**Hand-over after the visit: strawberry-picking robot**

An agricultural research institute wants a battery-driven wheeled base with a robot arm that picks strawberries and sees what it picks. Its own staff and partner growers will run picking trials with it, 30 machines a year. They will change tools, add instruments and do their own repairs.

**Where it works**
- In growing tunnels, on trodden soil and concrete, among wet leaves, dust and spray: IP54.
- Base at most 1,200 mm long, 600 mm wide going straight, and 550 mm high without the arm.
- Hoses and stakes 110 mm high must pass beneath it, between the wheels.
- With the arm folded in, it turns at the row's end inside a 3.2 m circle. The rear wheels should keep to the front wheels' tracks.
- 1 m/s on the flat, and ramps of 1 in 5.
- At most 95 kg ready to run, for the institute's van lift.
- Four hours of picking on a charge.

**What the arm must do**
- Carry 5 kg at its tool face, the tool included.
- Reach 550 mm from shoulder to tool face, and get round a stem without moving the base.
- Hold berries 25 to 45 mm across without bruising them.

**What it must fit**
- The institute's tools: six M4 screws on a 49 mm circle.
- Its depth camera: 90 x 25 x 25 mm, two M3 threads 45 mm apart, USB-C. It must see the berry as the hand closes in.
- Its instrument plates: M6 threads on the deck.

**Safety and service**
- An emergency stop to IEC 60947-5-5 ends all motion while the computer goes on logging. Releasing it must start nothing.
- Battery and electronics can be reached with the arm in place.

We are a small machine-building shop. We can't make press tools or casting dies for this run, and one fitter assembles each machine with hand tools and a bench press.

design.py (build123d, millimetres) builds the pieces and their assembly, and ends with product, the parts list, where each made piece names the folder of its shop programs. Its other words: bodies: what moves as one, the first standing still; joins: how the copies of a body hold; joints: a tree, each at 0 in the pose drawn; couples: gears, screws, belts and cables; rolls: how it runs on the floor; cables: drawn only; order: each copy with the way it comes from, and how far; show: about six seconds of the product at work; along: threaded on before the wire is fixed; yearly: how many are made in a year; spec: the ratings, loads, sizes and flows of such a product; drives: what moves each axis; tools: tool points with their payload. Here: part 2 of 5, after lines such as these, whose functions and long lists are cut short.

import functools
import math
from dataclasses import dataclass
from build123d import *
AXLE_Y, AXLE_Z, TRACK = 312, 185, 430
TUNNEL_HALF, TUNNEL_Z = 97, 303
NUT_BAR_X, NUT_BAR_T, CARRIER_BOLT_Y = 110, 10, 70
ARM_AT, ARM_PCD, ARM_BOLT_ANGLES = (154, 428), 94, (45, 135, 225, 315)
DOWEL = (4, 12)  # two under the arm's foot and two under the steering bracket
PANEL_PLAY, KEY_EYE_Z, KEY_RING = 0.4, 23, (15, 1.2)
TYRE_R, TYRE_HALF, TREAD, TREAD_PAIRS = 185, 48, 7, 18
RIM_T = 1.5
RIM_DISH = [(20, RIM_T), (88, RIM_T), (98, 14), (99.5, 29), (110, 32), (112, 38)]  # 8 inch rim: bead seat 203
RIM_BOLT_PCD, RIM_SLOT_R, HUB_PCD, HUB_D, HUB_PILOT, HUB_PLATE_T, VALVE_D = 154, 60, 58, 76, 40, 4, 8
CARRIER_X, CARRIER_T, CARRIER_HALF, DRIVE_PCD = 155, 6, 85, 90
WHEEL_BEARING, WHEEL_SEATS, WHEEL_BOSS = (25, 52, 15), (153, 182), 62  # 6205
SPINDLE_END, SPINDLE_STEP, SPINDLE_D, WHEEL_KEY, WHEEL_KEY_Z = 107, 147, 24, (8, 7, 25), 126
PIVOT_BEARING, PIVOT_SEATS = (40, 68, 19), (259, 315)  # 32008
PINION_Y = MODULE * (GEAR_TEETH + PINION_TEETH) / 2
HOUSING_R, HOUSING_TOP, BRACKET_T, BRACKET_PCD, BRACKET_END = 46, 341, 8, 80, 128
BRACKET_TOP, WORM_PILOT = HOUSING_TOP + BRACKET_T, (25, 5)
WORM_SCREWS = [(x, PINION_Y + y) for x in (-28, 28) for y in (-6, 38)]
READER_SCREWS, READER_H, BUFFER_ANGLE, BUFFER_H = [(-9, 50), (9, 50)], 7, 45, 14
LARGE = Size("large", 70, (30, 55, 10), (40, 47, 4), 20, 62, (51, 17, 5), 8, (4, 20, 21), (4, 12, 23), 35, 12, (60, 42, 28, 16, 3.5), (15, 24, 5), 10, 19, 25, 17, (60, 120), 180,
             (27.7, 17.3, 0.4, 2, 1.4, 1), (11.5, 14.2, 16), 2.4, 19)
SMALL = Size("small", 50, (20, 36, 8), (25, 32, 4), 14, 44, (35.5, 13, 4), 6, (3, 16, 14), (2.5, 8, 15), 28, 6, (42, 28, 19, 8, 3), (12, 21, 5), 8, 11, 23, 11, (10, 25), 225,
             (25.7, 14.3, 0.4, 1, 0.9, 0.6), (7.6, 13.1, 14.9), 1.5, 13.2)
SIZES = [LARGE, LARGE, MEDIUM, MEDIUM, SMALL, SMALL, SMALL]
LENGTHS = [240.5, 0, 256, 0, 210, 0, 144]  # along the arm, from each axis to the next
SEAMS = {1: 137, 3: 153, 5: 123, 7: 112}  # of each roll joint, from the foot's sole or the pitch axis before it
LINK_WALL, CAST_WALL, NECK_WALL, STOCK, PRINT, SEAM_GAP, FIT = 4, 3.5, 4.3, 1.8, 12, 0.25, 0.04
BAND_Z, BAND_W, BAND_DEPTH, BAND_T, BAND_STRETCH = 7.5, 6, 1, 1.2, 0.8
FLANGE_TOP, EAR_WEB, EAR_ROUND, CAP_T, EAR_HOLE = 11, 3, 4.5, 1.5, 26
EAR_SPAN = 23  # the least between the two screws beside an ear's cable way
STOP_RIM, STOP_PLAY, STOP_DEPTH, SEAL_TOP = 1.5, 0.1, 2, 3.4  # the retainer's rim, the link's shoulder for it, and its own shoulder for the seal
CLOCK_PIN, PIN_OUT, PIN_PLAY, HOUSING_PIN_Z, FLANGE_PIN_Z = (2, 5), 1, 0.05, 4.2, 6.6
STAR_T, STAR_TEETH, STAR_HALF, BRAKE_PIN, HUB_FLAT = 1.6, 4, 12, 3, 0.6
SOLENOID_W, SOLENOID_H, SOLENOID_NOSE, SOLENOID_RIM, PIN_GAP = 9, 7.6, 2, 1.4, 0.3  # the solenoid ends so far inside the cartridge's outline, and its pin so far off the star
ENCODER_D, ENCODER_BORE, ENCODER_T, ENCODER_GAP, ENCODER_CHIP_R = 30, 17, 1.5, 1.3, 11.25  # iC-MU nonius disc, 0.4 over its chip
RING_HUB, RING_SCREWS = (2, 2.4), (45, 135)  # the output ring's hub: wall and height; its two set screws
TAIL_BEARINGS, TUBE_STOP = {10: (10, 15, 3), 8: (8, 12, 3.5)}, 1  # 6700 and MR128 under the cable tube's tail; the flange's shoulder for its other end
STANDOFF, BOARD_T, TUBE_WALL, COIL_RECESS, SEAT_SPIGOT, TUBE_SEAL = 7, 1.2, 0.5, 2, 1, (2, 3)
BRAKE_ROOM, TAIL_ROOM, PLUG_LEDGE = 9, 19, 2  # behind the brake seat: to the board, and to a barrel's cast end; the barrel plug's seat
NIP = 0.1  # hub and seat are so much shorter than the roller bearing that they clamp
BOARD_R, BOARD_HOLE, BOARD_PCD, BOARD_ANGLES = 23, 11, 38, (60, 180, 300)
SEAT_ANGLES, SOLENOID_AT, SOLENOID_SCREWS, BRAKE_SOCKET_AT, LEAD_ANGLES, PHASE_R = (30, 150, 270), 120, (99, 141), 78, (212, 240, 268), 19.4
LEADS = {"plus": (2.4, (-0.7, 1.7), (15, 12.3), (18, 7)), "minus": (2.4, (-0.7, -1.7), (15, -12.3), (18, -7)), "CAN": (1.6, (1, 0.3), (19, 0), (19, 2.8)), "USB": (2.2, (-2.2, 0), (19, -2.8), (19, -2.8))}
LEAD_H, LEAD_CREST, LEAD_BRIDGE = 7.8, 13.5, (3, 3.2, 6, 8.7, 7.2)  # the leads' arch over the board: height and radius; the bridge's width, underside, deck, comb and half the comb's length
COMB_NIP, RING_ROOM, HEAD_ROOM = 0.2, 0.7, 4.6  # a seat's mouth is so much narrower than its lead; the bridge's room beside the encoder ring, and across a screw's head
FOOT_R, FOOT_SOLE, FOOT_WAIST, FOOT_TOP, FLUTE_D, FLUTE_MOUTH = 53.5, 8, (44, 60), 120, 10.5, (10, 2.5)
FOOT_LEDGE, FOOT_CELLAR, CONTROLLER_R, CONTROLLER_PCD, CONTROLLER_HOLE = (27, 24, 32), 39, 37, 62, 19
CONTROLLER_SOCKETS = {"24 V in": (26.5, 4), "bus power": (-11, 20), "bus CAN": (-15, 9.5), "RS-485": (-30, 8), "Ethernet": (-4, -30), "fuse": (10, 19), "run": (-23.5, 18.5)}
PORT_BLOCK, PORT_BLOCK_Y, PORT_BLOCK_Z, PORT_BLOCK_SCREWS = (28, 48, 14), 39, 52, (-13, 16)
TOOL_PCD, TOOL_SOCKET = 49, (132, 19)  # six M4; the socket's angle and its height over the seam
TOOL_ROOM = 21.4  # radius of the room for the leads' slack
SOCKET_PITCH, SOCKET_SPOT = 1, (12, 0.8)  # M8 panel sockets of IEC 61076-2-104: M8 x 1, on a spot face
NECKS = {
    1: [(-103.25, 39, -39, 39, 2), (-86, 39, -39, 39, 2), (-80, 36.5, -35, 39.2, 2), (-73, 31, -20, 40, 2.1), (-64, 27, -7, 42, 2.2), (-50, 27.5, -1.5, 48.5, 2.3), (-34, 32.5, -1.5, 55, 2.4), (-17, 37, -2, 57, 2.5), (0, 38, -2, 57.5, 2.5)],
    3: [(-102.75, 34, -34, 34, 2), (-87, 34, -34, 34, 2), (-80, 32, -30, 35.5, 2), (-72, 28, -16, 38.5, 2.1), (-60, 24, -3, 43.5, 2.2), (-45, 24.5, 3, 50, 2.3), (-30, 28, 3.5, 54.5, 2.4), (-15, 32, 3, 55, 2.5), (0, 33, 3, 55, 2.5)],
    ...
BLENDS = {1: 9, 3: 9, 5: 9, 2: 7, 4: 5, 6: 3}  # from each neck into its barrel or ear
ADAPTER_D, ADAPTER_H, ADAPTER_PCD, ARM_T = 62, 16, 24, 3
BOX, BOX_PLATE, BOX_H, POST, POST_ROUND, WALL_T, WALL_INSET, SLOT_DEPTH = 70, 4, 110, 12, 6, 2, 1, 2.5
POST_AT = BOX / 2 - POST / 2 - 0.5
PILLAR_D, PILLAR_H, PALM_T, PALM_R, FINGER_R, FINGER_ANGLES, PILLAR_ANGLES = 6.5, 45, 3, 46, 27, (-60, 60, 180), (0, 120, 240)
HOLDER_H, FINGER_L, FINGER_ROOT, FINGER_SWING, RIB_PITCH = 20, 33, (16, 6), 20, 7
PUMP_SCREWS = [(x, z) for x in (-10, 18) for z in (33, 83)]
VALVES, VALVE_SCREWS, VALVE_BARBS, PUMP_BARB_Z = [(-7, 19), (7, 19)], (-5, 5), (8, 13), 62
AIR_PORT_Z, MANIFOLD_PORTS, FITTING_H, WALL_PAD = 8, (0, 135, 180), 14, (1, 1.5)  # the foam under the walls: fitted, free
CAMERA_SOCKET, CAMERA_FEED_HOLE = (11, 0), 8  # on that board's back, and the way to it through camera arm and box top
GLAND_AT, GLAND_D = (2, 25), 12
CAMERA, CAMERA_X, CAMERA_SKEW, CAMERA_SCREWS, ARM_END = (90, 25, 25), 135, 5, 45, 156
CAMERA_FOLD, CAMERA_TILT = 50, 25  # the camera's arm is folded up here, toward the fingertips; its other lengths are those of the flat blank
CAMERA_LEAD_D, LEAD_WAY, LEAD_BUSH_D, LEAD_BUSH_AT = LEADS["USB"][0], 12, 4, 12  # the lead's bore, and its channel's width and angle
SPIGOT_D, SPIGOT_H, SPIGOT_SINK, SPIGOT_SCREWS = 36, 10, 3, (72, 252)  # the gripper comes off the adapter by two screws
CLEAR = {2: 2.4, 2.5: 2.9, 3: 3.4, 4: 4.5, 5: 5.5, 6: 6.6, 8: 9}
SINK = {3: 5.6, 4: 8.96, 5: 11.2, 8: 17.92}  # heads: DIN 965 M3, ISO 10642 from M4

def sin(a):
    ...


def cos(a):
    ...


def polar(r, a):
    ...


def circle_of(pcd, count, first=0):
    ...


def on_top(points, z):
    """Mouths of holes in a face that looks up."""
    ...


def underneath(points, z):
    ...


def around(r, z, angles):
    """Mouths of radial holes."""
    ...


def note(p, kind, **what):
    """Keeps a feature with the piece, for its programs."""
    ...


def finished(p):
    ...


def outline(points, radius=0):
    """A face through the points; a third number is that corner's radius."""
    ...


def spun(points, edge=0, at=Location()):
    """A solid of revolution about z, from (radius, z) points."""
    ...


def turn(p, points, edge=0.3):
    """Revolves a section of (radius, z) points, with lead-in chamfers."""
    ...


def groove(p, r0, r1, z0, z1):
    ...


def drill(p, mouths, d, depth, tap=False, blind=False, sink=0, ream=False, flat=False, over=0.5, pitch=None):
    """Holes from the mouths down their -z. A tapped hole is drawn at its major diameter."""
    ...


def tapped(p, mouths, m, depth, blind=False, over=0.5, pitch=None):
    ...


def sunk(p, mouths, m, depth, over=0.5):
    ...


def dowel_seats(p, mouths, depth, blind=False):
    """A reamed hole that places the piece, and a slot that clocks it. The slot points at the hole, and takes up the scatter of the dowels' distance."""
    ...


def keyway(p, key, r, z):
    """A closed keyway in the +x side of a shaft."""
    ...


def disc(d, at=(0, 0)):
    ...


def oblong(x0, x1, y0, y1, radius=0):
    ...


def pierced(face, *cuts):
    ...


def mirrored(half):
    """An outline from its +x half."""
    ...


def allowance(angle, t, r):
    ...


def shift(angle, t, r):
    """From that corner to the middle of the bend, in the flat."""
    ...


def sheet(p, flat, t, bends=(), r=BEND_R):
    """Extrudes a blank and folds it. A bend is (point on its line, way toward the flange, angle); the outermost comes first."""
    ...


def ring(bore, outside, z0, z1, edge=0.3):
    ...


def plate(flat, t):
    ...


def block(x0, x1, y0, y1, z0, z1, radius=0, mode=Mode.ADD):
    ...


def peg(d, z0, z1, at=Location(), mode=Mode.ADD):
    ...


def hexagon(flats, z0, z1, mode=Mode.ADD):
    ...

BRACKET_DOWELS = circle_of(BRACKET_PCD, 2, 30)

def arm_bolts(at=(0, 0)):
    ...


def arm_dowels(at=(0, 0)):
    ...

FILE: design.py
def make_steering_bracket():
    """Lies on the pivot housing, so that the pinion's push goes straight back into it. Two dowels and the motor's pilot fix the gears' centres."""
    blade = outline(mirrored([(HOUSING_R + 1, -HOUSING_R - 1, HOUSING_R), (HOUSING_R + 1, BRACKET_END, 12)]))
    with BuildPart() as p:
        sheet(p, pierced(blade, disc(PIVOT_BEARING[1] - 2)), BRACKET_T)
        drill(p, on_top([(0, PINION_Y)], BRACKET_T), WORM_PILOT[0], BRACKET_T, ream=True)
        dowel_seats(p, on_top(BRACKET_DOWELS, BRACKET_T), BRACKET_T)
        drill(p, on_top(circle_of(BRACKET_PCD, 6), BRACKET_T), CLEAR[6], BRACKET_T)
        drill(p, on_top(WORM_SCREWS, BRACKET_T), CLEAR[5], BRACKET_T)
        tapped(p, on_top(READER_SCREWS, BRACKET_T), 3, BRACKET_T)
    return finished(p)


# ================================================================ axles and wheels
DISC_Z = TRACK / 2
CARRIER_DROP = TUNNEL_Z - CARRIER_T - AXLE_Z


def make_axle_carrier():
    r, end = CARRIER_T + 2, DRIVE_PCD / 2 + 12
    lost = shift(-90, CARRIER_T, r)
    bend = CARRIER_X - CARRIER_T - lost
    axle = bend + CARRIER_DROP - lost
    half = [(bend + 25, -CARRIER_HALF), (axle + end, -end + 6, 45), (axle + end, end - 6, 45), (bend + 25, CARRIER_HALF)]
    cuts = [disc(CLEAR[8], (side * NUT_BAR_X, y)) for side in (1, -1) for y in (-CARRIER_BOLT_Y, CARRIER_BOLT_Y)] + [oblong(-80, 80, -45, 45, 15)]
    cuts += [disc(d, (side * axle + x, y)) for side in (1, -1) for d, spots in ((WHEEL_BOSS + 0.4, [(0, 0)]), (CLEAR[8], circle_of(DRIVE_PCD, 4, 45))) for x, y in spots]
    with BuildPart() as p:
        sheet(p, pierced(outline(mirrored(half)), *cuts), CARRIER_T, [((side * bend, 0), (side, 0), -90) for side in (1, -1)], r)
    return finished(p)


def make_wheel_housing():
    seat, width, (inner, outer), boss = WHEEL_BEARING[1] / 2 - 0.01, WHEEL_BEARING[2], WHEEL_SEATS, WHEEL_BOSS / 2
    with BuildPart() as p:
        turn(p, [(seat, CARRIER_X - 4), (boss, CARRIER_X - 4), (boss, CARRIER_X), (DRIVE_PCD / 2 + 9, CARRIER_X), (DRIVE_PCD / 2 + 9, CARRIER_X + 8), (boss, CARRIER_X + 8), (boss, outer + width),
                 (seat, outer + width), (seat, outer), (seat - 3, outer), (seat - 3, inner + width), (seat, inner + width)], 0.5)
        drill(p, on_top(circle_of(DRIVE_PCD, 4, 45), CARRIER_X + 8), CLEAR[8], 8)
    return finished(p)


def make_spindle():
    seat, shoulder, face, nose = WHEEL_BEARING[0] / 2 + 0.003, WHEEL_SEATS[1] + WHEEL_BEARING[2], DISC_Z - RIM_T, SPINDLE_D / 2 - 0.015
    pilot, end = HUB_PILOT / 2 - 0.15, DISC_Z + RIM_T + HUB_PLATE_T
    with BuildPart() as p:
        turn(p, [(0, SPINDLE_END), (nose, SPINDLE_END), (nose, SPINDLE_STEP), (seat, SPINDLE_STEP), (seat, shoulder), (seat + 3, shoulder), (seat + 3, face - 10), (HUB_D / 2, face - 10), (HUB_D / 2, face),
                 (pilot, face), (pilot, end), (0, end)], 0.5)
        note(p, "ground", r=seat, z0=SPINDLE_STEP, z1=shoulder)
        groove(p, 11.95, seat, WHEEL_SEATS[0] - 1.3, WHEEL_SEATS[0])  # DIN 471 circlip
        keyway(p, WHEEL_KEY, SPINDLE_D / 2, WHEEL_KEY_Z)
        tapped(p, on_top(circle_of(HUB_PCD, 6), face), 6, 10)
    return finished(p)


def make_hub_plate():
    return plate(pierced(disc(HUB_D), disc(HUB_PILOT + 0.2), *[disc(CLEAR[6], at) for at in circle_of(HUB_PCD, 6)]), HUB_PLATE_T)


def rim_wall(out):
    """The rim's section line, so far outside the dish, with its corner radii."""
    points, line = [Vector(*q) for q in RIM_DISH], []
    ways = [(b - a).normalized() for a, b in zip(points, points[1:])]
    for k, q in enumerate(points):
        a, b = ways[max(k - 1, 0)], ways[min(k, len(ways) - 1)]
        at = q + (a + b).cross(Vector(0, 0, 1)) * (out / (1 + a.dot(b)))
        line.append((at.X, at.Y) if a is b else (at.X, at.Y, 3 + out if a.cross(b).Z > 0 else 3 + RIM_T - out))
    return line


VALVE_R = 92


def make_rim_half():
    with BuildPart() as p:
        revolve(Plane.XZ * outline(rim_wall(0) + rim_wall(RIM_T)[::-1]), Axis.Z)
        with BuildSketch(Plane.XY.offset(-1)) as slots:
            with PolarLocations(RIM_SLOT_R, 6):
                SlotOverall(34, 12, rotation=90)
        extrude(slots.sketch, RIM_T + 2, mode=Mode.SUBTRACT)
        note(p, "slots", faces=slots.sketch.faces())
        drill(p, on_top(circle_of(RIM_BOLT_PCD, 6, 30), RIM_T), CLEAR[8], RIM_T)
        drill(p, on_top(circle_of(HUB_PCD, 6), RIM_T), CLEAR[6], RIM_T)
        peg(VALVE_D, -1, 20, Pos(VALVE_R, 0, 0), Mode.SUBTRACT)
    return finished(p)


def make_tyre():
    """3.50-8 with its tube: rows of five and of three blocks in turn."""
    crown, bead = TYRE_R - TREAD, [q[:2] for q in rim_wall(RIM_T)[2:]]
    with BuildPart() as p:
        with BuildSketch(Plane.XZ) as cut:
            with BuildLine():
                Polyline(*[(r, -z) for r, z in bead[::-1]], (VALVE_R + 2, 0), *bead)
                for side in (1, -1):
                    ThreePointArc((bead[-1][0], side * bead[-1][1]), (134, side * (TYRE_HALF - 2)), (152, side * (TYRE_HALF - 5)))
                ThreePointArc((152, TYRE_HALF - 5), (crown, 0), (152, 5 - TYRE_HALF))
            make_face()
            with Locations((crown - 41, 0)):
                Ellipse(33, 36, mode=Mode.SUBTRACT)
        revolve(cut.sketch, Axis.Z)
        with BuildSketch(Plane.XZ, mode=Mode.PRIVATE) as tread:
            with BuildLine():
                ThreePointArc((158, TYRE_HALF), (TYRE_R, 0), (158, -TYRE_HALF))
                Polyline((158, -TYRE_HALF), (153, 7 - TYRE_HALF), (crown - 5, -14), (crown - 5, 14), (153, TYRE_HALF - 7), (158, TYRE_HALF))
            make_face()
        envelope = Solid.revolve(tread.sketch.faces()[0], 360, Axis.Z).rotate(Axis.Z, 180)
        side_blocks = lambda half, z0, z1: [oblong(-half, half, z0, z1), oblong(-half, half, -z1, -z0)]
        rows = [[outline([(-14, 0), (-8, -13), (8, -13), (14, 0), (8, 13), (-8, 13)]), *side_blocks(8.5, 17, 30), *side_blocks(8, 35, 50)],
                [outline([(-7.5, -25), (7.5, -25), (11, 0), (7.5, 25), (-7.5, 25), (-11, 0)]), *side_blocks(8, 30, 50)]]
        knobs = [(envelope & Solid.extrude(Plane.YZ.offset(140) * face, (50, 0, 0))).solids()[0].rotate(Axis.Z, (k + 0.5) * 180 / TREAD_PAIRS) for k, row in enumerate(rows) for face in row]
        add([knob.rotate(Axis.Z, k * 360 / TREAD_PAIRS) for k in range(TREAD_PAIRS) for knob in knobs])
        add(spun([(0, -3), (3.2, -3), (3.2, 30), (3.8, 30), (3.8, 41), (0, 41)], 0.5, Pos(VALVE_R, 0, 0)))
    return finished(p)


# ================================================================ arm: links
ALONG_Y = Rot(-90, 0, 0)


def tube_angles(j, barrel):
    """Of the radial screws that hold a cartridge; a barrel has none behind its neck."""
    return [a for a in j.studs if not barrel or a != 360]


def ear_holes(j):
    """None in the cable way, and the two beside it keep their distance."""
    free = math.degrees(math.asin(EAR_SPAN / j.ear_pcd))
    return [polar(j.ear_pcd / 2, min(a, 180 - free) if a < 180 else max(a, 180 + free)) for a in j.studs if a != 180]


def tie_holes(j):
    return [polar(j.pcd / 2, a) for a in j.ties]


def dowel_holes(j):
    return circle_of(j.dowel[2], 3, 30)


def section(z, half, y0, y1, n):
    """A rounded outline across a link; n = 2 is an ellipse, and more is fuller."""
    points = []
    for k in range(20):
        c, s = cos(18 * k), sin(18 * k)
        reach = (abs(c) ** n + abs(s) ** n) ** (-1 / n)
        points.append((half * c * reach, (y0 + y1) / 2 + (y1 - y0) / 2 * s * reach, z))
    return Wire([Edge.make_spline(points[15:] + points[:15], periodic=True, parameters=list(range(21)))])


def even(rows, count=44):
    """Rows at even steps, on curves through the given ones that never overshoot them."""
    steps = [math.hypot(b[0] - a[0], max(abs(v - u) for u, v in zip(a[1:4], b[1:4]))) for a, b in zip(rows, rows[1:])]
    rates = [[(v - u) / h for u, v in zip(a, b)] for a, b, h in zip(rows, rows[1:], steps)]
    slopes = [rates[0], *([2 * p * q / (p + q) if p * q > 0 else 0 for p, q in zip(a, b)] for a, b in zip(rates, rates[1:])), rates[-1]]
    out = []
    for i in range(count):
        s, k = i * sum(steps) / (count - 1), 0
        while k < len(steps) - 1 and s > steps[k]:
            s, k = s - steps[k], k + 1
        t, h = s / steps[k], steps[k]
        out.append([(1 + 2 * t) * (1 - t) ** 2 * a + t * (1 - t) ** 2 * h * p + t * t * (3 - 2 * t) * b + t * t * (t - 1) * h * q for a, b, p, q in zip(rows[k], rows[k + 1], slopes[k], slopes[k + 1])])
    return out


def lofted(rows):
    return Solid.make_loft([section(*row) for row in even(rows)])


def hollowed(rows, side):
    """Rows of the room inside, one wall further in; they crowd where the steep side (2 or 3) does."""
    out, dense = [], even(rows, 200)
    for k, (z, *_, n) in enumerate(rows):
        a, b = rows[max(k - 1, 0)], rows[min(k + 1, len(rows) - 1)]
        wall = NECK_WALL if n > 2 else CAST_WALL + 0.1
        z += wall * math.sin(math.atan2(b[side] - a[side], b[0] - a[0])) * (1 if side == 3 else -1)
        near = [(row, math.sqrt(wall**2 - (row[0] - z) ** 2)) for row in dense if abs(row[0] - z) < wall]
        out.append((z, min(row[1] - t for row, t in near), max(row[2] + t for row, t in near), min(row[3] - t for row, t in near), n))
    return out


def barrel_skin(j):
    """The barrel round a pitch joint."""
    return spun([(0, -j.seam + SEAM_GAP), (j.skin, -j.seam + SEAM_GAP), (j.skin, j.barrel, j.nose), (0, j.barrel)], at=ALONG_Y)


def ear_skin(j, past):
    """The ear, run on past its seam for the blend to stand on."""
    face = -j.seam - j.ear
    return spun([(0, face), (j.skin, face, EAR_ROUND), (j.skin, past - j.seam), (0, past - j.seam)], at=ALONG_Y)


def roll_seam(n):
    return SEAMS[n] - LENGTHS[n - 1] if n % 2 else SEAMS[n + 1]


@functools.cache
def link_skin(n):
    """Link n as one solid, about the centre of its pitch joint."""
    j, blend = SIZES[n - 1 + n % 2], BLENDS[n]
    skin = lofted(NECKS[n]).fuse(barrel_skin(j) if n % 2 else ear_skin(j, blend + 2)).solids()[0]
    rim = skin.faces().filter_by(GeomType.BSPLINE).edges()
    skin = skin.fillet(blend, [edge for edge in rim if abs(edge.center().Z) < j.skin + 2 and edge.bounding_box().size.X > 1])
    if n % 2:
        return skin
    seam, reach = -j.seam - SEAM_GAP, j.skin + blend + 0.5
    return skin.cut(spun([(0, seam), (reach, seam), (reach, seam + 15), (0, seam + 15)], at=ALONG_Y)).solids()[0]


@functools.cache
def link_core(n):
    """The sand core of link n, with its prints."""
    seam = roll_seam(n)
    if n % 2:
        below, j = SIZES[n - 1], SIZES[n]
        mouth, room, rows = below.r - 4, j.skin - CAST_WALL, hollowed(NECKS[n], 2)
        neck = lofted([(seam + FLANGE_TOP + 1, mouth + 1, -mouth - 1, mouth + 1, 2), *[(z, min(h, mouth + 1), max(a, -mouth - 1), b, f) for z, h, a, b, f in rows[2:-2]], (-10, *rows[-3][1:])])
        foot = spun([(0, seam - PRINT - 2), (below.r - STOCK, seam - PRINT), (below.r - STOCK, seam + FLANGE_TOP - STOCK), (mouth, seam + FLANGE_TOP - STOCK), (mouth, seam + FLANGE_TOP + 1.5), (0, seam + FLANGE_TOP + 1.5)])
        seat, end = j.depth - 0.5 - j.seam, j.barrel - CAST_WALL
        barrel = spun([(0, -j.seam - PRINT - 2), (j.r - STOCK, -j.seam - PRINT), (j.r - STOCK, seat), (room, seat), (room, end, j.nose - CAST_WALL), (j.plug - 3, end), (j.plug - 3, j.barrel + PRINT), (0, j.barrel + PRINT + 2)], at=ALONG_Y)
        return neck.fuse(foot).fuse(barrel).solids()[0]
    j, above, rows = SIZES[n - 1], SIZES[n], hollowed(NECKS[n], 3)
    seat, web, face = seam - above.depth + 1.5, -j.seam - FLANGE_TOP, -j.seam - j.ear
    way = [(z, j.way / 2, rows[1][2] + 0.5, rows[1][3] - 2, 3) for z in (8, j.r - 5)]
    neck = lofted([*way, (j.r + 10, rows[2][1] - 5, *rows[2][2:]), *[row for row in rows[3:-1] if j.r + 15 < row[0] < seat - 4], (seat, *rows[-1][1:])])
    head = spun([(0, seat - 1), (above.r - STOCK, seat - 1), (above.r - STOCK, seam + PRINT), (0, seam + PRINT + 2)])
    ear = spun([(0, face - PRINT - 2), (j.r - 3.5 - STOCK, face - PRINT), (j.r - 3.5 - STOCK, web - EAR_WEB - STOCK), (EAR_HOLE / 2, web - EAR_WEB - STOCK), (EAR_HOLE / 2, web + STOCK), (j.r - STOCK, web + STOCK),
                (j.r - STOCK, -j.seam + PRINT), (0, -j.seam + PRINT + 2)], at=ALONG_Y)
    return neck.fuse(head).fuse(ear).solids()[0]


def pin_way(p, j, face, angle, pin_z):
    """The keyway for a clocking pin, down a bore from the seam at z = 0 of face."""
    half, depth, at = (CLOCK_PIN[0] + PIN_PLAY) / 2, pin_z + CLOCK_PIN[0] / 2 + 0.3, face * Rot(0, 0, angle)
    extrude(at * oblong(j.r - 2, j.r + PIN_OUT + half, -half, half, CLOCK_PIN[0] / 2), -depth, mode=Mode.SUBTRACT)
    note(p, "pin way", at=at, r=j.r, depth=depth)


def link_end(p, j, face, cartridge, angles, key):
    """Machines an end that takes a cartridge, over its whole length and with a shoulder for its rim, or that takes its flange. The seam is z = 0 of face, and the link lies below it."""
    top, band, depth = -STOP_DEPTH if cartridge else -SEAM_GAP, j.skin - BAND_DEPTH, j.depth if cartridge else FLANGE_TOP
    mouth = [(j.r + STOP_RIM + STOP_PLAY, 1), (j.r + STOP_RIM + STOP_PLAY, top)] if cartridge else [(j.r + 0.4, 1)]
    add(spun([(0, 1), *mouth, (j.r + 0.4, top), (j.r, top - 0.4), (j.r, -depth), (0, -depth)], at=face), mode=Mode.SUBTRACT)
    pin_way(p, j, face, key, HOUSING_PIN_Z if cartridge else FLANGE_PIN_Z)
    if angles:
        add(spun([(band, -BAND_Z - BAND_W / 2), (band + 2, -BAND_Z - BAND_W / 2), (band + 2, -BAND_Z + BAND_W / 2), (band, -BAND_Z + BAND_W / 2)], at=face), mode=Mode.SUBTRACT)
        sunk(p, [face * m for m in around(band, -BAND_Z, angles)], 3, band - j.r, BAND_T)
    note(p, "end", j=j, face=face, depth=depth, band=bool(angles), cartridge=cartridge)


def recess(p, face, steps):
    """Round steps (radius, depth) below a face."""
    for r, depth in steps:
        peg(2 * r, -depth, 1, face, Mode.SUBTRACT)
    note(p, "recess", face=face, steps=steps)


def pitch_seam(j):
    """The cartridge's frame in a barrel: its output looks toward -y, and its +x toward the neck."""
    return Location(Plane((0, -j.seam, 0), x_dir=(0, 0, -1), z_dir=(0, -1, 0)))


def roll_frame(z):
    """The cartridge's frame in a tube: its +x looks toward the ear's side."""
    return Pos(0, 0, z) * Rot(0, 0, -90)


FLIP = Rot(180, 0, 0)


def make_barrel_link(n):
    """Shoulder, elbow or wrist: from a roll joint's flange to the barrel of the next pitch joint."""
    below, j = SIZES[n - 1], SIZES[n]
    with BuildPart() as p:
        add(link_skin(n))
        add(link_core(n), mode=Mode.SUBTRACT)
        link_end(p, below, roll_frame(roll_seam(n)) * FLIP, False, [-90 - a for a in below.ties], -90 - below.key)
        link_end(p, j, pitch_seam(j), True, tube_angles(j, True), j.key)
        recess(p, Pos(0, j.barrel, 0) * ALONG_Y, [(j.plug, CAP_T), (j.plug - PLUG_LEDGE, CAST_WALL + 1)])
    return finished(p)


def make_ear_link(n):
    """Upper arm, forearm or hand link: from an ear on a pitch joint's flange to the tube of the next roll joint."""
    j, above = SIZES[n - 1], SIZES[n]
    with BuildPart() as p:
        add(link_skin(n))
        add(link_core(n), mode=Mode.SUBTRACT)
        link_end(p, above, roll_frame(roll_seam(n)), True, above.studs, above.key)
        link_end(p, j, pitch_seam(j) * FLIP, False, (), -j.key)
        recess(p, pitch_seam(j) * Pos(0, 0, j.ear), [(j.r - 1, CAP_T), (j.r - 3.5, j.ear - FLANGE_TOP - EAR_WEB)])
        sunk(p, [pitch_seam(j) * m for m in on_top(ear_holes(j), FLANGE_TOP + EAR_WEB)], 3, EAR_WEB)
    return finished(p)


PORT_FACE = Location(Plane((0, PORT_BLOCK_Y, PORT_BLOCK_Z), x_dir=(-1, 0, 0), z_dir=(0, 1, 0)))


def flute_mouth():
    """Opens a flute of the foot to the outside, down to its screw's seat. x runs down the foot."""
    width, corner = FLUTE_MOUTH
    return oblong(-FOOT_WAIST[1], -FOOT_SOLE, -width / 2, width / 2, corner)


def make_foot():
    j, top, stop, mouth = LARGE, SEAMS[1] - SEAM_GAP, SEAMS[1] - STOP_DEPTH, LARGE.r + STOP_RIM + STOP_PLAY
    ledge, ledge_low, ledge_high = FOOT_LEDGE
    with BuildPart() as p:
        turn(p, [(FOOT_CELLAR, 0), (FOOT_R, 0), (FOOT_R, FOOT_SOLE + 2, 20), (*FOOT_WAIST, 400), (j.skin, FOOT_TOP - 15, 100), (j.skin, top), (mouth, top), (mouth, stop), (j.r, stop),
                 (j.r, ledge_high), (ledge, ledge_high), (ledge, ledge_low), (FOOT_CELLAR, ledge_low)], 0.4)
        groove(p, j.skin - BAND_DEPTH, j.skin, SEAMS[1] - BAND_Z - BAND_W / 2, SEAMS[1] - BAND_Z + BAND_W / 2)
        for at in on_top(arm_bolts(), 0):
            peg(FLUTE_D, FOOT_SOLE, top, at, Mode.SUBTRACT)
        for at in around(ARM_PCD / 2, 0, ARM_BOLT_ANGLES):
            extrude(at * flute_mouth(), FOOT_R, mode=Mode.SUBTRACT)
        extrude(PORT_FACE * oblong(-PORT_BLOCK[0] / 2 - 0.2, PORT_BLOCK[0] / 2 + 0.2, -PORT_BLOCK[1] / 2 - 0.2, PORT_BLOCK[1] / 2 + 0.2, 4.2), FOOT_R, mode=Mode.SUBTRACT)
        pin_way(p, j, roll_frame(SEAMS[1]), j.key, HOUSING_PIN_Z)
        drill(p, on_top(arm_bolts(), FOOT_SOLE), CLEAR[5], FOOT_SOLE)
        dowel_seats(p, underneath(arm_dowels(), 0), DOWEL[1] / 2 + 1, blind=True)
        sunk(p, [roll_frame(SEAMS[1]) * m for m in around(j.skin - BAND_DEPTH, -BAND_Z, j.studs)], 3, LINK_WALL - BAND_DEPTH, BAND_T)
        tapped(p, underneath(circle_of(CONTROLLER_PCD, 3, 30), ledge_low), 2, ledge_high - ledge_low)
        tapped(p, [PORT_FACE * Pos(0, y) for y in PORT_BLOCK_SCREWS], 3, PORT_BLOCK_Y - j.r)
        drill(p, [PORT_FACE], 9, PORT_BLOCK_Y - j.r + 0.6)
    return finished(p)

def make_port_block():
    """Carries the arm's network socket on the back of the foot."""
    w, h, t = PORT_BLOCK
    with BuildPart() as p:
        block(-w / 2, w / 2, -h / 2, h / 2, 0, t, 4)
        drill(p, on_top([(0, y) for y in PORT_BLOCK_SCREWS], t), CLEAR[3], t)
        tapped(p, on_top([(0, 0)], t), 8, t, pitch=SOCKET_PITCH)
    return finished(p)


def make_tool_flange():
    j, top = SMALL, LENGTHS[6] - SEAMS[7]
    with BuildPart() as p:
        turn(p, [(j.r, SEAM_GAP), (j.skin, SEAM_GAP), (j.skin, top), (16, top), (16, top - 3), (LEAD_WAY / 2, top - 3), (LEAD_WAY / 2, top - 5), (TOOL_ROOM, top - 5), (TOOL_ROOM, FLANGE_TOP), (j.r, FLANGE_TOP)], 0.4)
        groove(p, j.skin - BAND_DEPTH, j.skin, BAND_Z - BAND_W / 2, BAND_Z + BAND_W / 2)
        sunk(p, around(j.skin - BAND_DEPTH, BAND_Z, j.ties), 3, LINK_WALL - BAND_DEPTH, BAND_T)
        tapped(p, on_top(circle_of(TOOL_PCD, 6, 42), top), 4, 8, blind=True)  # six M4 on 49: the arm's tool face
        pin_way(p, j, FLIP, -j.key, FLANGE_PIN_Z)
        drill(p, around(j.skin, TOOL_SOCKET[1], TOOL_SOCKET[:1]), *SOCKET_SPOT, blind=True, flat=True)
        tapped(p, around(j.skin - SOCKET_SPOT[1], TOOL_SOCKET[1], TOOL_SOCKET[:1]), 8, j.skin - SOCKET_SPOT[1] - TOOL_ROOM, pitch=SOCKET_PITCH)
    return finished(p)


def make_band(j):
    return ring(2 * (j.skin - BAND_DEPTH) - BAND_STRETCH, 2 * (j.skin - BAND_DEPTH + BAND_T), -BAND_W / 2 + 0.05, BAND_W / 2 - 0.05, 0)


def make_ear_cap(j):
    return plate(disc(j.d - 2.4), CAP_T)


def make_barrel_plug(j):  # closes the hole that the sand core stood in
    return plate(disc(2 * j.plug - 0.4), CAP_T)


# ================================================================ arm: joint cartridge
def pin_hole(p, j, z):
    drill(p, around(j.r, z, [j.key]), CLOCK_PIN[0], CLOCK_PIN[1] - PIN_OUT + 0.5, blind=True, ream=True)


def make_output_flange(j):
    """The cable tube is bonded in up to a shoulder. The flexspline's dowels slide into it, so that only the screws draw it home."""
    hub, lip, low, well, tube = j.roller[0] / 2 - 0.005, j.seal[0] / 2, j.roller_z + NIP, j.out[2] / 2 + j.out[0], j.tube / 2 + 0.01
    way, stop = j.tube / 2 - TUBE_WALL, j.out_floor - TUBE_STOP
    with BuildPart() as p:
        turn(p, [(tube, low), (hub, low), (hub, -1), (lip, -1), (lip, 4.5), (j.r - FIT / 2, 4.5), (j.r - FIT / 2, FLANGE_TOP), (well, FLANGE_TOP), (well, j.out_floor), (way, j.out_floor), (way, stop), (tube, stop)])
        drill(p, on_top(circle_of(j.out[2], 6), j.out_floor), CLEAR[j.out[0]], j.out_floor - low)
        drill(p, on_top(dowel_holes(j), j.out_floor), j.dowel[0] + 0.02, j.out_floor - low, ream=True)
        tapped(p, on_top(ear_holes(j), FLANGE_TOP), 3, FLANGE_TOP - 4.5)
        tapped(p, around(j.r - FIT / 2, BAND_Z, j.ties), 3, 6, blind=True)
        pin_hole(p, j, FLANGE_PIN_Z)
    return finished(p)


def make_retainer(j):
    """Centres on the crossed roller bearing's outer ring and clamps it. The lip seal is pressed in from below, up to a shoulder, and the rim stops the cartridge in its link."""
    pilot, seal, rim, boss, top = j.roller[1] / 2 + 0.01, j.seal[1] / 2, j.r + STOP_RIM, j.pcd / 2 - 3.1, SEAL_TOP + 0.8
    with BuildPart() as p:
        turn(p, [(pilot, -STOP_DEPTH), (rim, -STOP_DEPTH), (rim, -0.5), (j.r - 0.3, -0.5), (j.r - 0.3, 1), (boss, 1), (boss, top), (seal - 1.5, top), (seal - 1.5, SEAL_TOP), (seal, SEAL_TOP), (seal, -1), (pilot, -1)])
        drill(p, on_top(tie_holes(j), 1), CLEAR[3], 1 + STOP_DEPTH)
    return finished(p)


def make_bearing_housing(j):
    seat, low, top, outer = j.roller[1] / 2, j.spline_z + j.spline_w, -STOP_DEPTH - NIP, j.r - FIT / 2
    with BuildPart() as p:
        turn(p, [(j.pilot, low), (outer, low), (outer, top), (seat, top), (seat, j.roller_z), (seat - 2.5, j.roller_z), (seat - 2.5, j.roller_z - 2), (j.pilot, j.roller_z - 2)])
        drill(p, on_top(tie_holes(j), top), CLEAR[3], top - low)
        tapped(p, around(outer, -BAND_Z, j.studs), 3, outer - seat)
        pin_hole(p, j, -HOUSING_PIN_Z)
    return finished(p)


def coil_recess(j):
    """Radii of the ring round the front bearing in which the winding ends."""
    return j.motor[1] / 2 - 1, j.motor[0] / 2 - 1.6


def make_motor_housing(j):
    stator, ball, outer, shoulder = j.motor[0] / 2 + 0.025, j.ball[1] / 2 + 0.012, j.r - 0.1, j.stack_z + j.motor[3]
    with BuildPart() as p:
        turn(p, [(stator, j.case_z), (outer, j.case_z), (outer, j.spline_z), (j.pilot, j.spline_z), (j.pilot, j.spline_z - 1), (ball - 1.2, j.spline_z - 1), (ball - 1.2, j.spline_z - 2),
                 (ball, j.spline_z - 2), (ball, j.ball_z), (j.motor[0] / 2 - 1.5, j.ball_z), (j.motor[0] / 2 - 1.5, shoulder), (stator, shoulder)])
        revolve(Plane.XZ * oblong(*coil_recess(j), j.ball_z, j.ball_z + COIL_RECESS), Axis.Z, mode=Mode.SUBTRACT)
        tapped(p, on_top(tie_holes(j), j.spline_z), 3, j.bolt - 1 + j.spline_z + 0.8, blind=True)
        tapped(p, underneath([polar(j.seat_pcd / 2, a) for a in SEAT_ANGLES], j.case_z), 2, 4.5, blind=True)
    return finished(p)


def make_brake_seat(j):
    """Closes the motor, holds its rear bearing and carries solenoid and board."""
    ball, top, spigot, face = j.ball[1] / 2 + 0.012, j.rear_z + j.ball[2], j.motor[0] / 2, j.case_z + SEAT_SPIGOT
    with BuildPart() as p:
        turn(p, [(ball - 1.2, j.seat_z), (j.r - 0.2, j.seat_z), (j.r - 0.2, j.case_z), (spigot, j.case_z), (spigot, face), (ball + 2, face), (ball + 2, top), (ball, top),
                 (ball, j.seat_z + 1), (ball - 1.2, j.seat_z + 1)])
        drill(p, underneath([polar(j.seat_pcd / 2, a) for a in SEAT_ANGLES], j.seat_z), CLEAR[2], face - j.seat_z)
        tapped(p, underneath([polar(BOARD_PCD / 2, a) for a in BOARD_ANGLES + SOLENOID_SCREWS], j.seat_z), 2, face - j.seat_z)
        drill(p, underneath([polar(j.lead, a) for a in LEAD_ANGLES], j.seat_z), j.phase + 1.5, face - j.seat_z)
    return finished(p)


def rotor_seats(j):
    """Radius, from and to of the seats of brake hub, spring collar with rear bearing, front bearing and wave generator."""
    seat, top = j.ball[0] / 2 + 0.003, j.spline_z + j.spline_w - 0.5
    return [(j.ball[0] / 2 - 0.48, j.shaft_z, j.spring_z + 0.2), (seat, j.spring_z + 0.2, j.rear_z + j.ball[2]), (seat, j.ball_z, j.spline_z - 1), (j.ball[0] / 2 - 0.49, j.spline_z - 1, top)]


def make_rotor_shaft(j):
    (tail, _, step), (seat, _, rear), _, (end, _, top) = rotor_seats(j)
    bore, rotor, collar = j.tube / 2 + 0.5, j.motor[2] / 2 - 0.015, j.stack_z + j.motor[3]
    with BuildPart() as p:
        turn(p, [(bore, j.shaft_z), (tail, j.shaft_z), (tail, step), (seat, step), (seat, rear), (seat + 1.2, rear), (seat + 1.2, j.stack_z), (rotor, j.stack_z), (rotor, collar),
                 (rotor + 1, collar), (rotor + 1, collar + 1), (seat + 1.2, collar + 1), (seat + 1.2, j.ball_z), (seat, j.ball_z), (seat, j.spline_z - 1), (end, j.spline_z - 1), (end, top), (bore, top)], 0.2)
        for r, z0, z1 in rotor_seats(j):
            note(p, "ground", r=r, z0=z0, z1=z1)
    return finished(p)


def make_cable_tube(j):
    """Shields the cables from the rotor, and brings the output's angle through the board to the ring behind it. Its tail runs in a ball bearing in the brake hub."""
    way, skin, low, top = j.tube / 2 - TUBE_WALL, j.tube / 2 - 0.005, j.tail_z - RING_HUB[1] + 0.2, j.out_floor - TUBE_STOP
    with BuildPart() as p:
        turn(p, [(way, low), (skin, low), (skin, top), (way, top)], 0.15)
        note(p, "ground", r=skin, z0=low, z1=top)
    return finished(p)


# The brake: a sprung pin drops between the star's teeth, and the star slips between hub and washer. The disc springs work on the flat top of their curve, and only
# hub, star and washer set their squeeze: over its whole scatter, -0.1 to +0.15, they press with 146 to 160, 73 to 80 and 47 to 66 N. With a friction of 0.12 to 0.2
# the brake holds 0.45 to 0.82, 0.23 to 0.41 and 0.12 to 0.27 N m. The rated joint torques put 0.42, 0.21 and 0.07 N m on it, and the reducers bear a stop from speed.
def make_brake_star(j):
    """Each flank lies half a pin beside a radius, so it meets the pin along its length and cannot push it out."""
    journal, root, tip = j.star
    tooth = [(-1, root - 1), (-1, tip - 0.2), (1, tip - 0.2), (1, root - 1)]
    teeth = [outline([tuple((Rot(0, 0, (k + 0.5) * 360 / STAR_TEETH + side * STAR_HALF) * Pos(r, -side * BRAKE_PIN / 2)).position)[:2] for side, r in tooth]) for k in range(STAR_TEETH)]
    return plate(pierced((disc(2 * root) + teeth).faces()[0], disc(2 * journal + 0.3)), STAR_T)


def hub_flats(j, play=0):
    """What two flats leave of the hub's sleeve."""
    half = j.journal / 2 - HUB_FLAT + play
    return (disc(j.journal + 2 * play) & oblong(-j.journal, j.journal, -half, half)).faces()[0]


def make_brake_hub(j):
    """Pressed onto the rotor shaft, up to the collar. The star rubs on the rim of its flange; its back carries the rotor's encoder ring and the cable tube's bearing."""
    bore, seat, spigot, flange = j.ball[0] / 2 - 0.5, j.pilot_ball[1] / 2, ENCODER_BORE / 2 - 0.02, j.star[1] - 0.2
    back, step, floor = j.encoder_z + ENCODER_T, j.star_z + STAR_T - 0.3, j.encoder_z + j.pilot_ball[2]
    with BuildPart() as p:
        turn(p, [(seat, j.encoder_z), (spigot, j.encoder_z), (spigot, back), (flange, back), (flange, j.spring_z), (bore, j.spring_z), (bore, floor), (seat, floor)], 0.1)
        groove(p, j.star[0], flange, j.star_z, j.spring_z)
        groove(p, j.journal / 2, flange, step, j.spring_z)
        for side in (1, -1):
            block(-flange, flange, *sorted((side * (j.journal / 2 - HUB_FLAT), side * flange)), step, j.spring_z, mode=Mode.SUBTRACT)
    return finished(p)


def make_brake_washer(j):
    """Turns with the hub, by its flats."""
    return plate(pierced(disc(j.clutch[0] + 0.3), hub_flats(j, 0.08)), j.washer)


def make_disc_spring(j):
    """Drawn 0.2 over its fitted height, into the washer that it presses on; a nested pair is drawn as one."""
    outside, bore, t, count, _, fitted = j.clutch
    top = fitted + 0.2
    with BuildPart() as p:
        turn(p, [(bore / 2, 0), (outside / 2, top - count * t), (outside / 2, top), (bore / 2, count * t)], 0)
    return finished(p)


def make_spring_collar(j):
    """Lies on the rear bearing's inner ring and takes the springs' inner edge. It is faced to suit."""
    bore, neck, flange = j.ball[0] / 2 + 0.025, j.ball[0] / 2 + 1.2, j.ball[1] / 2 - 1.7
    with BuildPart() as p:
        turn(p, [(bore, j.spring_z), (flange, j.spring_z), (flange, j.spring_z + 1), (neck, j.spring_z + 1), (neck, j.rear_z), (bore, j.rear_z)], 0.1)
    return finished(p)


def ring_screws(j):
    return around(j.tube / 2 + RING_HUB[0], -1, RING_SCREWS)


def make_output_encoder_ring(j):
    """Slides along the cable tube. It is set on a 0.4 feeler over its chip and locked by two set screws, which also free it when the board is changed."""
    seat, hub, height = j.tube / 2, j.tube / 2 + RING_HUB[0], RING_HUB[1]
    with BuildPart() as p:
        turn(p, [(seat, -height), (hub, -height), (hub, 0), (ENCODER_D / 2, 0), (ENCODER_D / 2, ENCODER_T), (seat, ENCODER_T)], 0.15)
        tapped(p, ring_screws(j), 2, RING_HUB[0])
    return finished(p)


BOARD_POSTS = [polar(BOARD_PCD / 2, a) for a in BOARD_ANGLES]


def lead_arch(name):
    """Corners of a lead, in the board's x and y and the height over its back: where it starts down to its pad, and over the cable tube."""
    _, tube, _, pad = LEADS[name]
    share = 1 - LEAD_CREST / math.hypot(*pad)
    return (*[b + (a - b) * share for a, b in zip(tube, pad)], LEAD_H), (*tube, LEAD_H)


def make_lead_bridge():
    """Stands on two of the board's screws and spans the output's encoder ring. The leads snap into its open comb, which takes their twist and pull off the solder.
    Deck and screw heads stay 2 or more off a barrel's cast end, and the comb stands in its bored hole."""
    (width, under, deck, comb, half), (x, y) = LEAD_BRIDGE, BOARD_POSTS[0]
    with BuildPart() as p:
        block(x - width / 2, x + width / 2, -y, y, under - 1, deck)
        peg(ENCODER_D + 2 * RING_ROOM, 0, under, mode=Mode.SUBTRACT)
        block(x - width / 2, x + width / 2, -half, half, deck, comb)
        for post in on_top(BOARD_POSTS[::2], 0):
            peg(5.4, 0, under, post)
            peg(HEAD_ROOM, under, deck, post, Mode.SUBTRACT)
            peg(CLEAR[2], 0, deck, post, Mode.SUBTRACT)
        for name, (d, *_) in LEADS.items():
            end, start = (Vector(u, -v, h) for u, v, h in lead_arch(name))
            with BuildSketch(Plane(start, x_dir=(0, 0, 1), z_dir=end - start)):
                Circle(d / 2)
                Rectangle(d, d - COMB_NIP, align=(Align.MIN, Align.CENTER))
            extrude(amount=BOARD_R, mode=Mode.SUBTRACT)
    return finished(p)


DRIVER_TURN = 270 - LEAD_ANGLES[1]  # the board is drawn with the motor's leads toward +y
DRIVER_HOLES = [polar(BOARD_PCD / 2, a - DRIVER_TURN) for a in BOARD_ANGLES]


def driver_outline():
    return pierced(disc(2 * BOARD_R), disc(BOARD_HOLE), *[disc(2.2, at) for at in DRIVER_HOLES])


def make_driver_board():
    return plate(driver_outline(), BOARD_T)


def controller_outline():
    return pierced(disc(2 * CONTROLLER_R), disc(CONTROLLER_HOLE), disc(2.4, CONTROLLER_SOCKETS["fuse"]), *[disc(2.2, (x, -y)) for x, y in circle_of(CONTROLLER_PCD, 3, 30)])


def make_controller_board():
    return plate(controller_outline(), 1.6)


def make_circular_spline(j):
    low, top, bore, pilot = j.spline_z, j.spline_z + j.spline_w, j.cup[0] / 2 + 0.05, j.pilot - 0.01
    with BuildPart() as p:
        turn(p, [(bore + 0.5, low - 0.8), (pilot, low - 0.8), (pilot, low), (j.r - FIT, low), (j.r - FIT, top), (pilot, top), (pilot, top + 1.5), (bore + 0.5, top + 1.5), (bore, top), (bore, low)])
        drill(p, on_top(tie_holes(j), top), CLEAR[3], j.spline_w)
    return finished(p)


def make_flexspline(j):
    cup, boss, floor = j.cup[0] / 2, j.roller[0] / 2 + 2, j.roller_z - j.cup[2]
    with BuildPart() as p:
        turn(p, [(j.tube / 2 + 0.1, floor), (cup - 0.6, floor), (cup - 0.6, j.spline_z), (cup, j.spline_z), (cup, floor + 0.6), (boss, floor + 0.6), (boss, j.roller_z), (j.tube / 2 + 0.1, j.roller_z)], 0)
        tapped(p, on_top(circle_of(j.out[2], 6), j.roller_z), j.out[0], j.cup[2])
        drill(p, on_top(dowel_holes(j), j.roller_z), j.dowel[0], j.cup[2], ream=True)
    return finished(p)


def make_wave_generator(j):
    """Ordered with a hub that takes the cable tube's seal."""
    bore, cam, top, seal = j.ball[0] / 2 - 0.5, j.cup[0] / 2 - 0.65, j.spline_z + j.spline_w - 0.5, j.tube / 2 + TUBE_SEAL[0]
    with BuildPart() as p:
        turn(p, [(bore, j.spline_z - 1), (bore + 2, j.spline_z - 1), (bore + 2, j.spline_z), (cam, j.spline_z), (cam, top), (seal + 1.5, top), (seal + 1.5, top + TUBE_SEAL[1]), (bore, top + TUBE_SEAL[1])])
        peg(2 * seal, top, top + TUBE_SEAL[1], mode=Mode.SUBTRACT)
    return finished(p)


def make_stator(j):
    outer, bore, _, stack, ends = j.motor
    low, top, coil_in, coil_out = j.stack_z, j.stack_z + stack, bore / 2 + 0.8, outer / 2 - 2
    with BuildPart() as p:
        turn(p, [(bore / 2, low), (coil_in, low), (coil_in, low - ends, 1), (coil_out, low - ends, 1), (coil_out, low), (outer / 2, low), (outer / 2, top), (coil_out, top),
                 (coil_out, top + ends, 1), (coil_in, top + ends, 1), (coil_in, top), (bore / 2, top)])
    return finished(p)


def make_rotor(j):
    return ring(j.motor[2], j.motor[1] - 1, j.stack_z, j.stack_z + j.motor[3])


# The solenoid's coil, 36 ohm, pulls with the full 24 V for 30 ms and is then held at a fifth of that, 0.6 W. The short one, 7.4 across and 5.8 long, makes 550 ampere-turns,
# which pull its 3 mm plunger with 0.6 N over the 1.5 stroke and hold it with 0.9 N; the long one pulls with 1 N. The spring has 0.25 N, and needs 0.12 and 0.17 N to get
# the pin 1 mm into a gap of the star, which passes in 2.9 ms at full speed.
def make_solenoid(j):
    """Spring-loaded brake pin, drawn pulled back from the star; x runs outward. The motor lifts the tooth off the pin before the coil pulls."""
    tip, feet = j.star[2] + PIN_GAP, [polar(BOARD_PCD / 2, a - SOLENOID_AT) for a in SOLENOID_SCREWS]
    half = [(tip + 0.1, SOLENOID_W / 2 - SOLENOID_NOSE), (tip + 0.1 + SOLENOID_NOSE, SOLENOID_W / 2), (j.r - SOLENOID_RIM, SOLENOID_W / 2)]
    with BuildPart() as p:
        extrude(outline([(x, -y) for x, y in half] + half[::-1]), SOLENOID_H)
        block(feet[0][0] - 2, feet[0][0] + 2, feet[0][1] - 2.2, feet[1][1] + 2.2, 0, 1, 1)
        peg(BRAKE_PIN, tip - 0.1, tip + 1, Pos(0, 0, SOLENOID_H / 2) * Rot(0, 90, 0))
        drill(p, on_top(feet, 1), 2.2, 1)
    return finished(p)


# ================================================================ gripper
CORNERS = [(sx * POST_AT, sy * POST_AT) for sx, sy in ((1, 1), (-1, 1), (-1, -1), (1, -1))]
PILLARS = [polar(FINGER_R, a) for a in PILLAR_ANGLES]
LEAD_Z, SPIGOT_SCREW_Z = ADAPTER_H - LEAD_BUSH_D / 2, ADAPTER_H - SPIGOT_H / 2
LEAD_CHANNEL, LEAD_BUSH = Rot(0, 0, LEAD_BUSH_AT) * Pos(0, 0, ADAPTER_H), around(SPIGOT_D / 2 - 1, LEAD_Z, [LEAD_BUSH_AT])[0]
VALVE_HOLES = [(x, y + dy) for x, y in VALVES for dy in VALVE_SCREWS]
FOLD_HALF = allowance(CAMERA_TILT, ARM_T, ARM_T) / 2
CAMERA_SEAT = Pos(CAMERA_FOLD - FOLD_HALF, 0, ADAPTER_H + 2 * ARM_T) * Rot(0, -CAMERA_TILT, 0) * Pos(CAMERA_X - CAMERA_FOLD - FOLD_HALF, 0, -ARM_T)  # on the arm's folded end


def lead_channel(p):
    """Open toward the camera's arm, which covers it: the lead is laid in with its plugs on."""
    extrude(LEAD_CHANNEL * oblong(0, ADAPTER_D, -LEAD_BUSH_D / 2, LEAD_BUSH_D / 2), -LEAD_BUSH_D, mode=Mode.SUBTRACT)


def make_adapter():
    """Stays on the tool flange, and takes the gripper's spigot."""
    floor = ADAPTER_H - SPIGOT_H - 0.5
    with BuildPart() as p:
        turn(p, [(LEAD_WAY / 2, -2.5), (15.97, -2.5), (15.97, 0), (ADAPTER_D / 2, 0), (ADAPTER_D / 2, ADAPTER_H), (SPIGOT_D / 2, ADAPTER_H), (SPIGOT_D / 2, floor), (LEAD_WAY / 2, floor)], 0.4)
        drill(p, on_top(circle_of(TOOL_PCD, 6, 42), ADAPTER_H), 8, 6, blind=True, flat=True)
        drill(p, on_top(circle_of(TOOL_PCD, 6, 42), ADAPTER_H), CLEAR[4], ADAPTER_H)
        drill(p, around(ADAPTER_D / 2, SPIGOT_SCREW_Z, SPIGOT_SCREWS), 7.5, SPIGOT_SINK, blind=True, flat=True)
        drill(p, around(ADAPTER_D / 2, SPIGOT_SCREW_Z, SPIGOT_SCREWS), 4.2, (ADAPTER_D - SPIGOT_D) / 2)
        lead_channel(p)
    return finished(p)


def make_gripper_spigot():
    r, low = SPIGOT_D / 2 - FIT / 2, ADAPTER_H - SPIGOT_H
    with BuildPart() as p:
        turn(p, [(LEAD_WAY / 2, low), (r, low), (r, ADAPTER_H), (LEAD_WAY / 2, ADAPTER_H)], 0.5)
        tapped(p, on_top(circle_of(ADAPTER_PCD, 4, 45), ADAPTER_H), 4, SPIGOT_H)
        tapped(p, around(r, SPIGOT_SCREW_Z, SPIGOT_SCREWS), 4, 7.5, blind=True)
        lead_channel(p)
    return finished(p)


def make_camera_arm():
    half = [(0, 27), (CAMERA_FOLD - 5, 22), (CAMERA_X - 30, 22, 40), (CAMERA_X - 12, 29, 4), (CAMERA_X + 12, 29, 4), (ARM_END, 14, 4)]
    blade = outline(half + [(q[0], -q[1], *q[2:]) for q in half[::-1]])
    cuts = [disc(CLEAR[4], at) for at in circle_of(ADAPTER_PCD, 4, 45 + CAMERA_SKEW)] + [disc(CLEAR[3], (CAMERA_X, side * CAMERA_SCREWS / 2)) for side in (1, -1)]
    cuts += [disc(CAMERA_FEED_HOLE)] + [Rot(0, 0, CAMERA_SKEW) * disc(9, at) for at in CORNERS if at[0] > 0]  # room for the box's corner screws
    with BuildPart() as p:
        flat = pierced((blade + disc(ADAPTER_D)).faces()[0], *cuts, oblong(CAMERA_X - 42, CAMERA_X - 18, -3, 3, 2.9))
        sheet(p, flat, ARM_T, [((CAMERA_FOLD, 0), (1, 0), CAMERA_TILT)], ARM_T)
    return finished(p)


def box_outline():
    return oblong(-BOX / 2, BOX / 2, -BOX / 2, BOX / 2, POST_ROUND)


def make_box_top():
    with BuildPart() as p:
        sheet(p, pierced(box_outline(), disc(CAMERA_FEED_HOLE)), BOX_PLATE)
        sunk(p, underneath(CORNERS, 0), 3, BOX_PLATE)
        sunk(p, on_top(circle_of(ADAPTER_PCD, 4, 45), BOX_PLATE), 4, BOX_PLATE)
        tapped(p, on_top(BOARD_POSTS, BOX_PLATE), 2, BOX_PLATE)
    return finished(p)


def make_box_floor():
    with BuildPart() as p:
        sheet(p, pierced(box_outline(), disc(5.2)), BOX_PLATE)
        sunk(p, on_top(CORNERS + VALVE_HOLES, BOX_PLATE), 3, BOX_PLATE)
        sunk(p, underneath(PILLARS, 0), 3, BOX_PLATE)
    return finished(p)


WALL_AT = BOX / 2 - WALL_INSET


def make_box_post():
    """A corner of the box, drawn in its +x +y place, with a slot for each wall."""
    outer, inner = BOX / 2, BOX / 2 - POST
    with BuildPart() as p:
        extrude(outline([(inner, inner), (outer, inner), (outer, outer, POST_ROUND), (inner, outer)]), BOX_H)
        block(inner - 1, inner + SLOT_DEPTH, WALL_AT - WALL_T - 0.1, WALL_AT + 0.1, 0, BOX_H, mode=Mode.SUBTRACT)
        block(WALL_AT - WALL_T - 0.1, WALL_AT + 0.1, inner - 1, inner + SLOT_DEPTH, 0, BOX_H, mode=Mode.SUBTRACT)
        tapped(p, on_top(CORNERS[:1], BOX_H) + underneath(CORNERS[:1], 0), 3, 7, blind=True)
    return finished(p)


def make_box_wall(cuts=()):
    half = BOX / 2 - POST + SLOT_DEPTH - 0.2
    flat = oblong(-half, half, WALL_PAD[0], BOX_H)
    return plate(pierced(flat, *cuts) if cuts else flat, WALL_T)


def make_wall_pad():
    """Foam between the posts: it presses the walls against the floor, so that they can't rattle."""
    half = BOX / 2 - POST - 0.2
    cross = [q for a in range(0, 360, 90) for x, y in ((WALL_AT, -half), (WALL_AT, half), (half, half)) for q in [(x * cos(a) - y * sin(a), x * sin(a) + y * cos(a))]]
    return plate(pierced(outline(cross), disc(48)), WALL_PAD[1])


def make_pump_wall():
    return make_box_wall([disc(CLEAR[3], at) for at in PUMP_SCREWS])


def make_gland_wall():
    return make_box_wall([disc(GLAND_D + PANEL_PLAY, (-GLAND_AT[0], GLAND_AT[1]))])


def make_pillar():
    with BuildPart() as p:
        turn(p, [(0, 0), (PILLAR_D / 2, 0), (PILLAR_D / 2, PILLAR_H), (0, PILLAR_H)])
        tapped(p, on_top([(0, 0)], PILLAR_H) + underneath([(0, 0)], 0), 3, 7, blind=True)
    return finished(p)


def make_palm():
    """Three lobes, slotted so that the fingers can be set to the fruit."""
    corners = [Rot(0, 0, a) * Pos(x, y) for a in FINGER_ANGLES for x, y in ((PALM_R, -14), (PALM_R, 14), polar(FINGER_R + 9, 60))]
    slots = [Rot(0, 0, a) * oblong(FINGER_R - 8, FINGER_R + 12, -2.75, 2.75, 2.7) for a in FINGER_ANGLES]
    return plate(pierced(outline([(c.position.X, c.position.Y) for c in corners], 8), disc(14), *slots, *[disc(CLEAR[3], at) for at in PILLARS]), PALM_T)


def make_finger_holder():
    root, depth = FINGER_ROOT[0] / 2 + 0.05, FINGER_ROOT[1]
    with BuildPart() as p:
        turn(p, [(0, 0), (12, 0), (12, 4), (9.5, 4), (9.5, HOLDER_H), (root, HOLDER_H), (root, HOLDER_H - depth), (0, HOLDER_H - depth)])
        tapped(p, underneath([(0, 0)], 0), 5, HOLDER_H - depth)
    return finished(p)


def make_finger_clamp():
    return ring(CLEAR[5], 20, 0, 3)


def bellows(valley, crest, first, last):
    return [q for k in range(3) for q in ((valley, first + k * RIB_PITCH), (crest, first + (k + 0.5) * RIB_PITCH, (crest - valley) / 3))] + [(valley, first + 3 * RIB_PITCH), *last]


def finger_chamber():
    room = spun([(0, -FINGER_ROOT[1]), (6, -FINGER_ROOT[1]), *bellows(6, 9, 1.5, [(4.2, FINGER_L - 2.5, 1.5), (0, FINGER_L - 2.5)])])
    return room.split(Plane.YZ.offset(-6.3), Keep.TOP)


def make_finger():
    """Its ribbed back (+x) stretches more than its flat pad, so that pressure curls it."""
    with BuildPart() as p:
        revolve(Plane.XZ * outline([(0, -FINGER_ROOT[1]), (FINGER_ROOT[0] / 2, -FINGER_ROOT[1]), *bellows(8, 12, 1.5, [(6, FINGER_L, 3), (0, FINGER_L)])]), Axis.Z)
        block(-20, -8.8, -20, 20, 0, FINGER_L, mode=Mode.SUBTRACT)
        extrude(Pos(0, 0, 1) * outline([(-8.8, -3.5), (-4, -4.5), (-4, 4.5), (-8.8, 3.5)]), FINGER_L - 5)
        add(finger_chamber(), mode=Mode.SUBTRACT)
    return finished(p)


# ================================================================ bought parts
CAP_HEAD = {2: (3.8, 2, 1.5), 3: (5.5, 3, 2.5), 4: (7, 4, 3), 5: (8.5, 5, 4), 6: (10, 6, 5), 8: (13, 8, 6)}
WASHER = (8.7, 16.6, 2.5)
BUTTON_HEAD = {3: (5.7, 1.65, 2), 4: (7.6, 2.2, 2.5), 5: (9.5, 2.75, 3)}


def make_screw(kind, m, length):
    shank = [(0, -length), (0.38 * m, -length), (m / 2, 0.12 * m - length)]
    with BuildPart() as p:
        if kind == "cap":
            d, top, key = CAP_HEAD[m]
            turn(p, [*shank, (m / 2, 0), (d / 2, 0), (d / 2, 0.9 * top), (0.45 * d, top), (0, top)], 0)
        elif kind == "button":
            d, top, key = BUTTON_HEAD[m]
            turn(p, [*shank, (m / 2, 0), (d / 2, 0), (d / 2, 0.15 * top), (0.42 * d, 0.55 * top), (0.24 * d, top), (0, top)], 0)
        elif kind == "sunk":
            top, key = 0, 0.6 * m
            turn(p, [*shank, (m / 2, (m - SINK[m]) / 2), (SINK[m] / 2, 0), (0, 0)], 0)
        else:
            turn(p, [*shank, (m / 2, 0), (0, 0)], 0)
            hexagon(13, 0, 5.3)
            return finished(p)
        hexagon(key, top - 0.42 * m, top, Mode.SUBTRACT)
    return finished(p)


def make_set_screw(m, length):
    with BuildPart() as p:
        turn(p, [(0, -length), (0.38 * m, -length), (m / 2, 0.12 * m - length), (m / 2, 0), (0, 0)], 0)
        hexagon(0.45 * m, -0.39 * m, 0, Mode.SUBTRACT)
    return finished(p)


def make_nut(m, flats, height):
    with BuildPart() as p:
        hexagon(flats, 0, height)
        peg(m, 0, height, mode=Mode.SUBTRACT)
    return finished(p)


def make_locking_nut():
    with BuildPart() as p:
        add(make_nut(8, 13, 6.8))
        turn(p, [(4, 6.8), (6.1, 6.8), (5.2, 9.2), (4, 9.2)], 0)
    return finished(p)


def make_dowel(d, length):
    with BuildPart() as p:
        turn(p, [(0, 0), (d / 2, 0), (d / 2, length), (0, length)], d / 10)
    return finished(p)


def make_o_ring(bore, cord):
    with BuildPart() as p:
        Torus((bore + cord) / 2, cord / 2)
    return finished(p)


def make_standoff(m, flats, height, stud):
    with BuildPart() as p:
        hexagon(flats, 0, height)
        peg(m, -stud, 0)
        peg(m, 0.2 * height, height, mode=Mode.SUBTRACT)
    return finished(p)


def make_race(size, outer, split=None):
    """One ring of a bearing (bore, outside, width), standing on z = 0."""
    split = split or size[0] + 0.32 * (size[1] - size[0])
    return ring(split + 0.1, size[1], 0, size[2]) if outer else ring(size[0], split, 0, size[2])


TAPER_ROLLER_BEARING_BORE = 40  # bore
TAPER_ROLLER_BEARING_OD = 68  # outside diameter
TAPER_ROLLER_BEARING_T = 19  # width in all, back to back
TAPER_ROLLER_BEARING_B = 19  # width of the inner ring
TAPER_ROLLER_BEARING_CW = 14.5  # width of the outer ring
TAPER_ROLLER_BEARING_RI = 1  # inner ring: corner radius at the back, smallest
TAPER_ROLLER_BEARING_RO = 1.0  # outer ring: corner radius at the back, smallest
TAPER_ROLLER_BEARING_ROLLER = 6.6  # roller diameter, middle
TAPER_ROLLER_BEARING_N = 22  # rollers
TAPER_ROLLER_BEARING_ANGLE = 13.856  # outer raceway from the axis
TAPER_ROLLER_BEARING_LEAN = 12.358  # roller axis from the shaft's axis
TAPER_ROLLER_BEARING_APEX = -114.304  # height where the cones meet
TAPER_ROLLER_BEARING_S = 126.157  # from there to the roller's middle
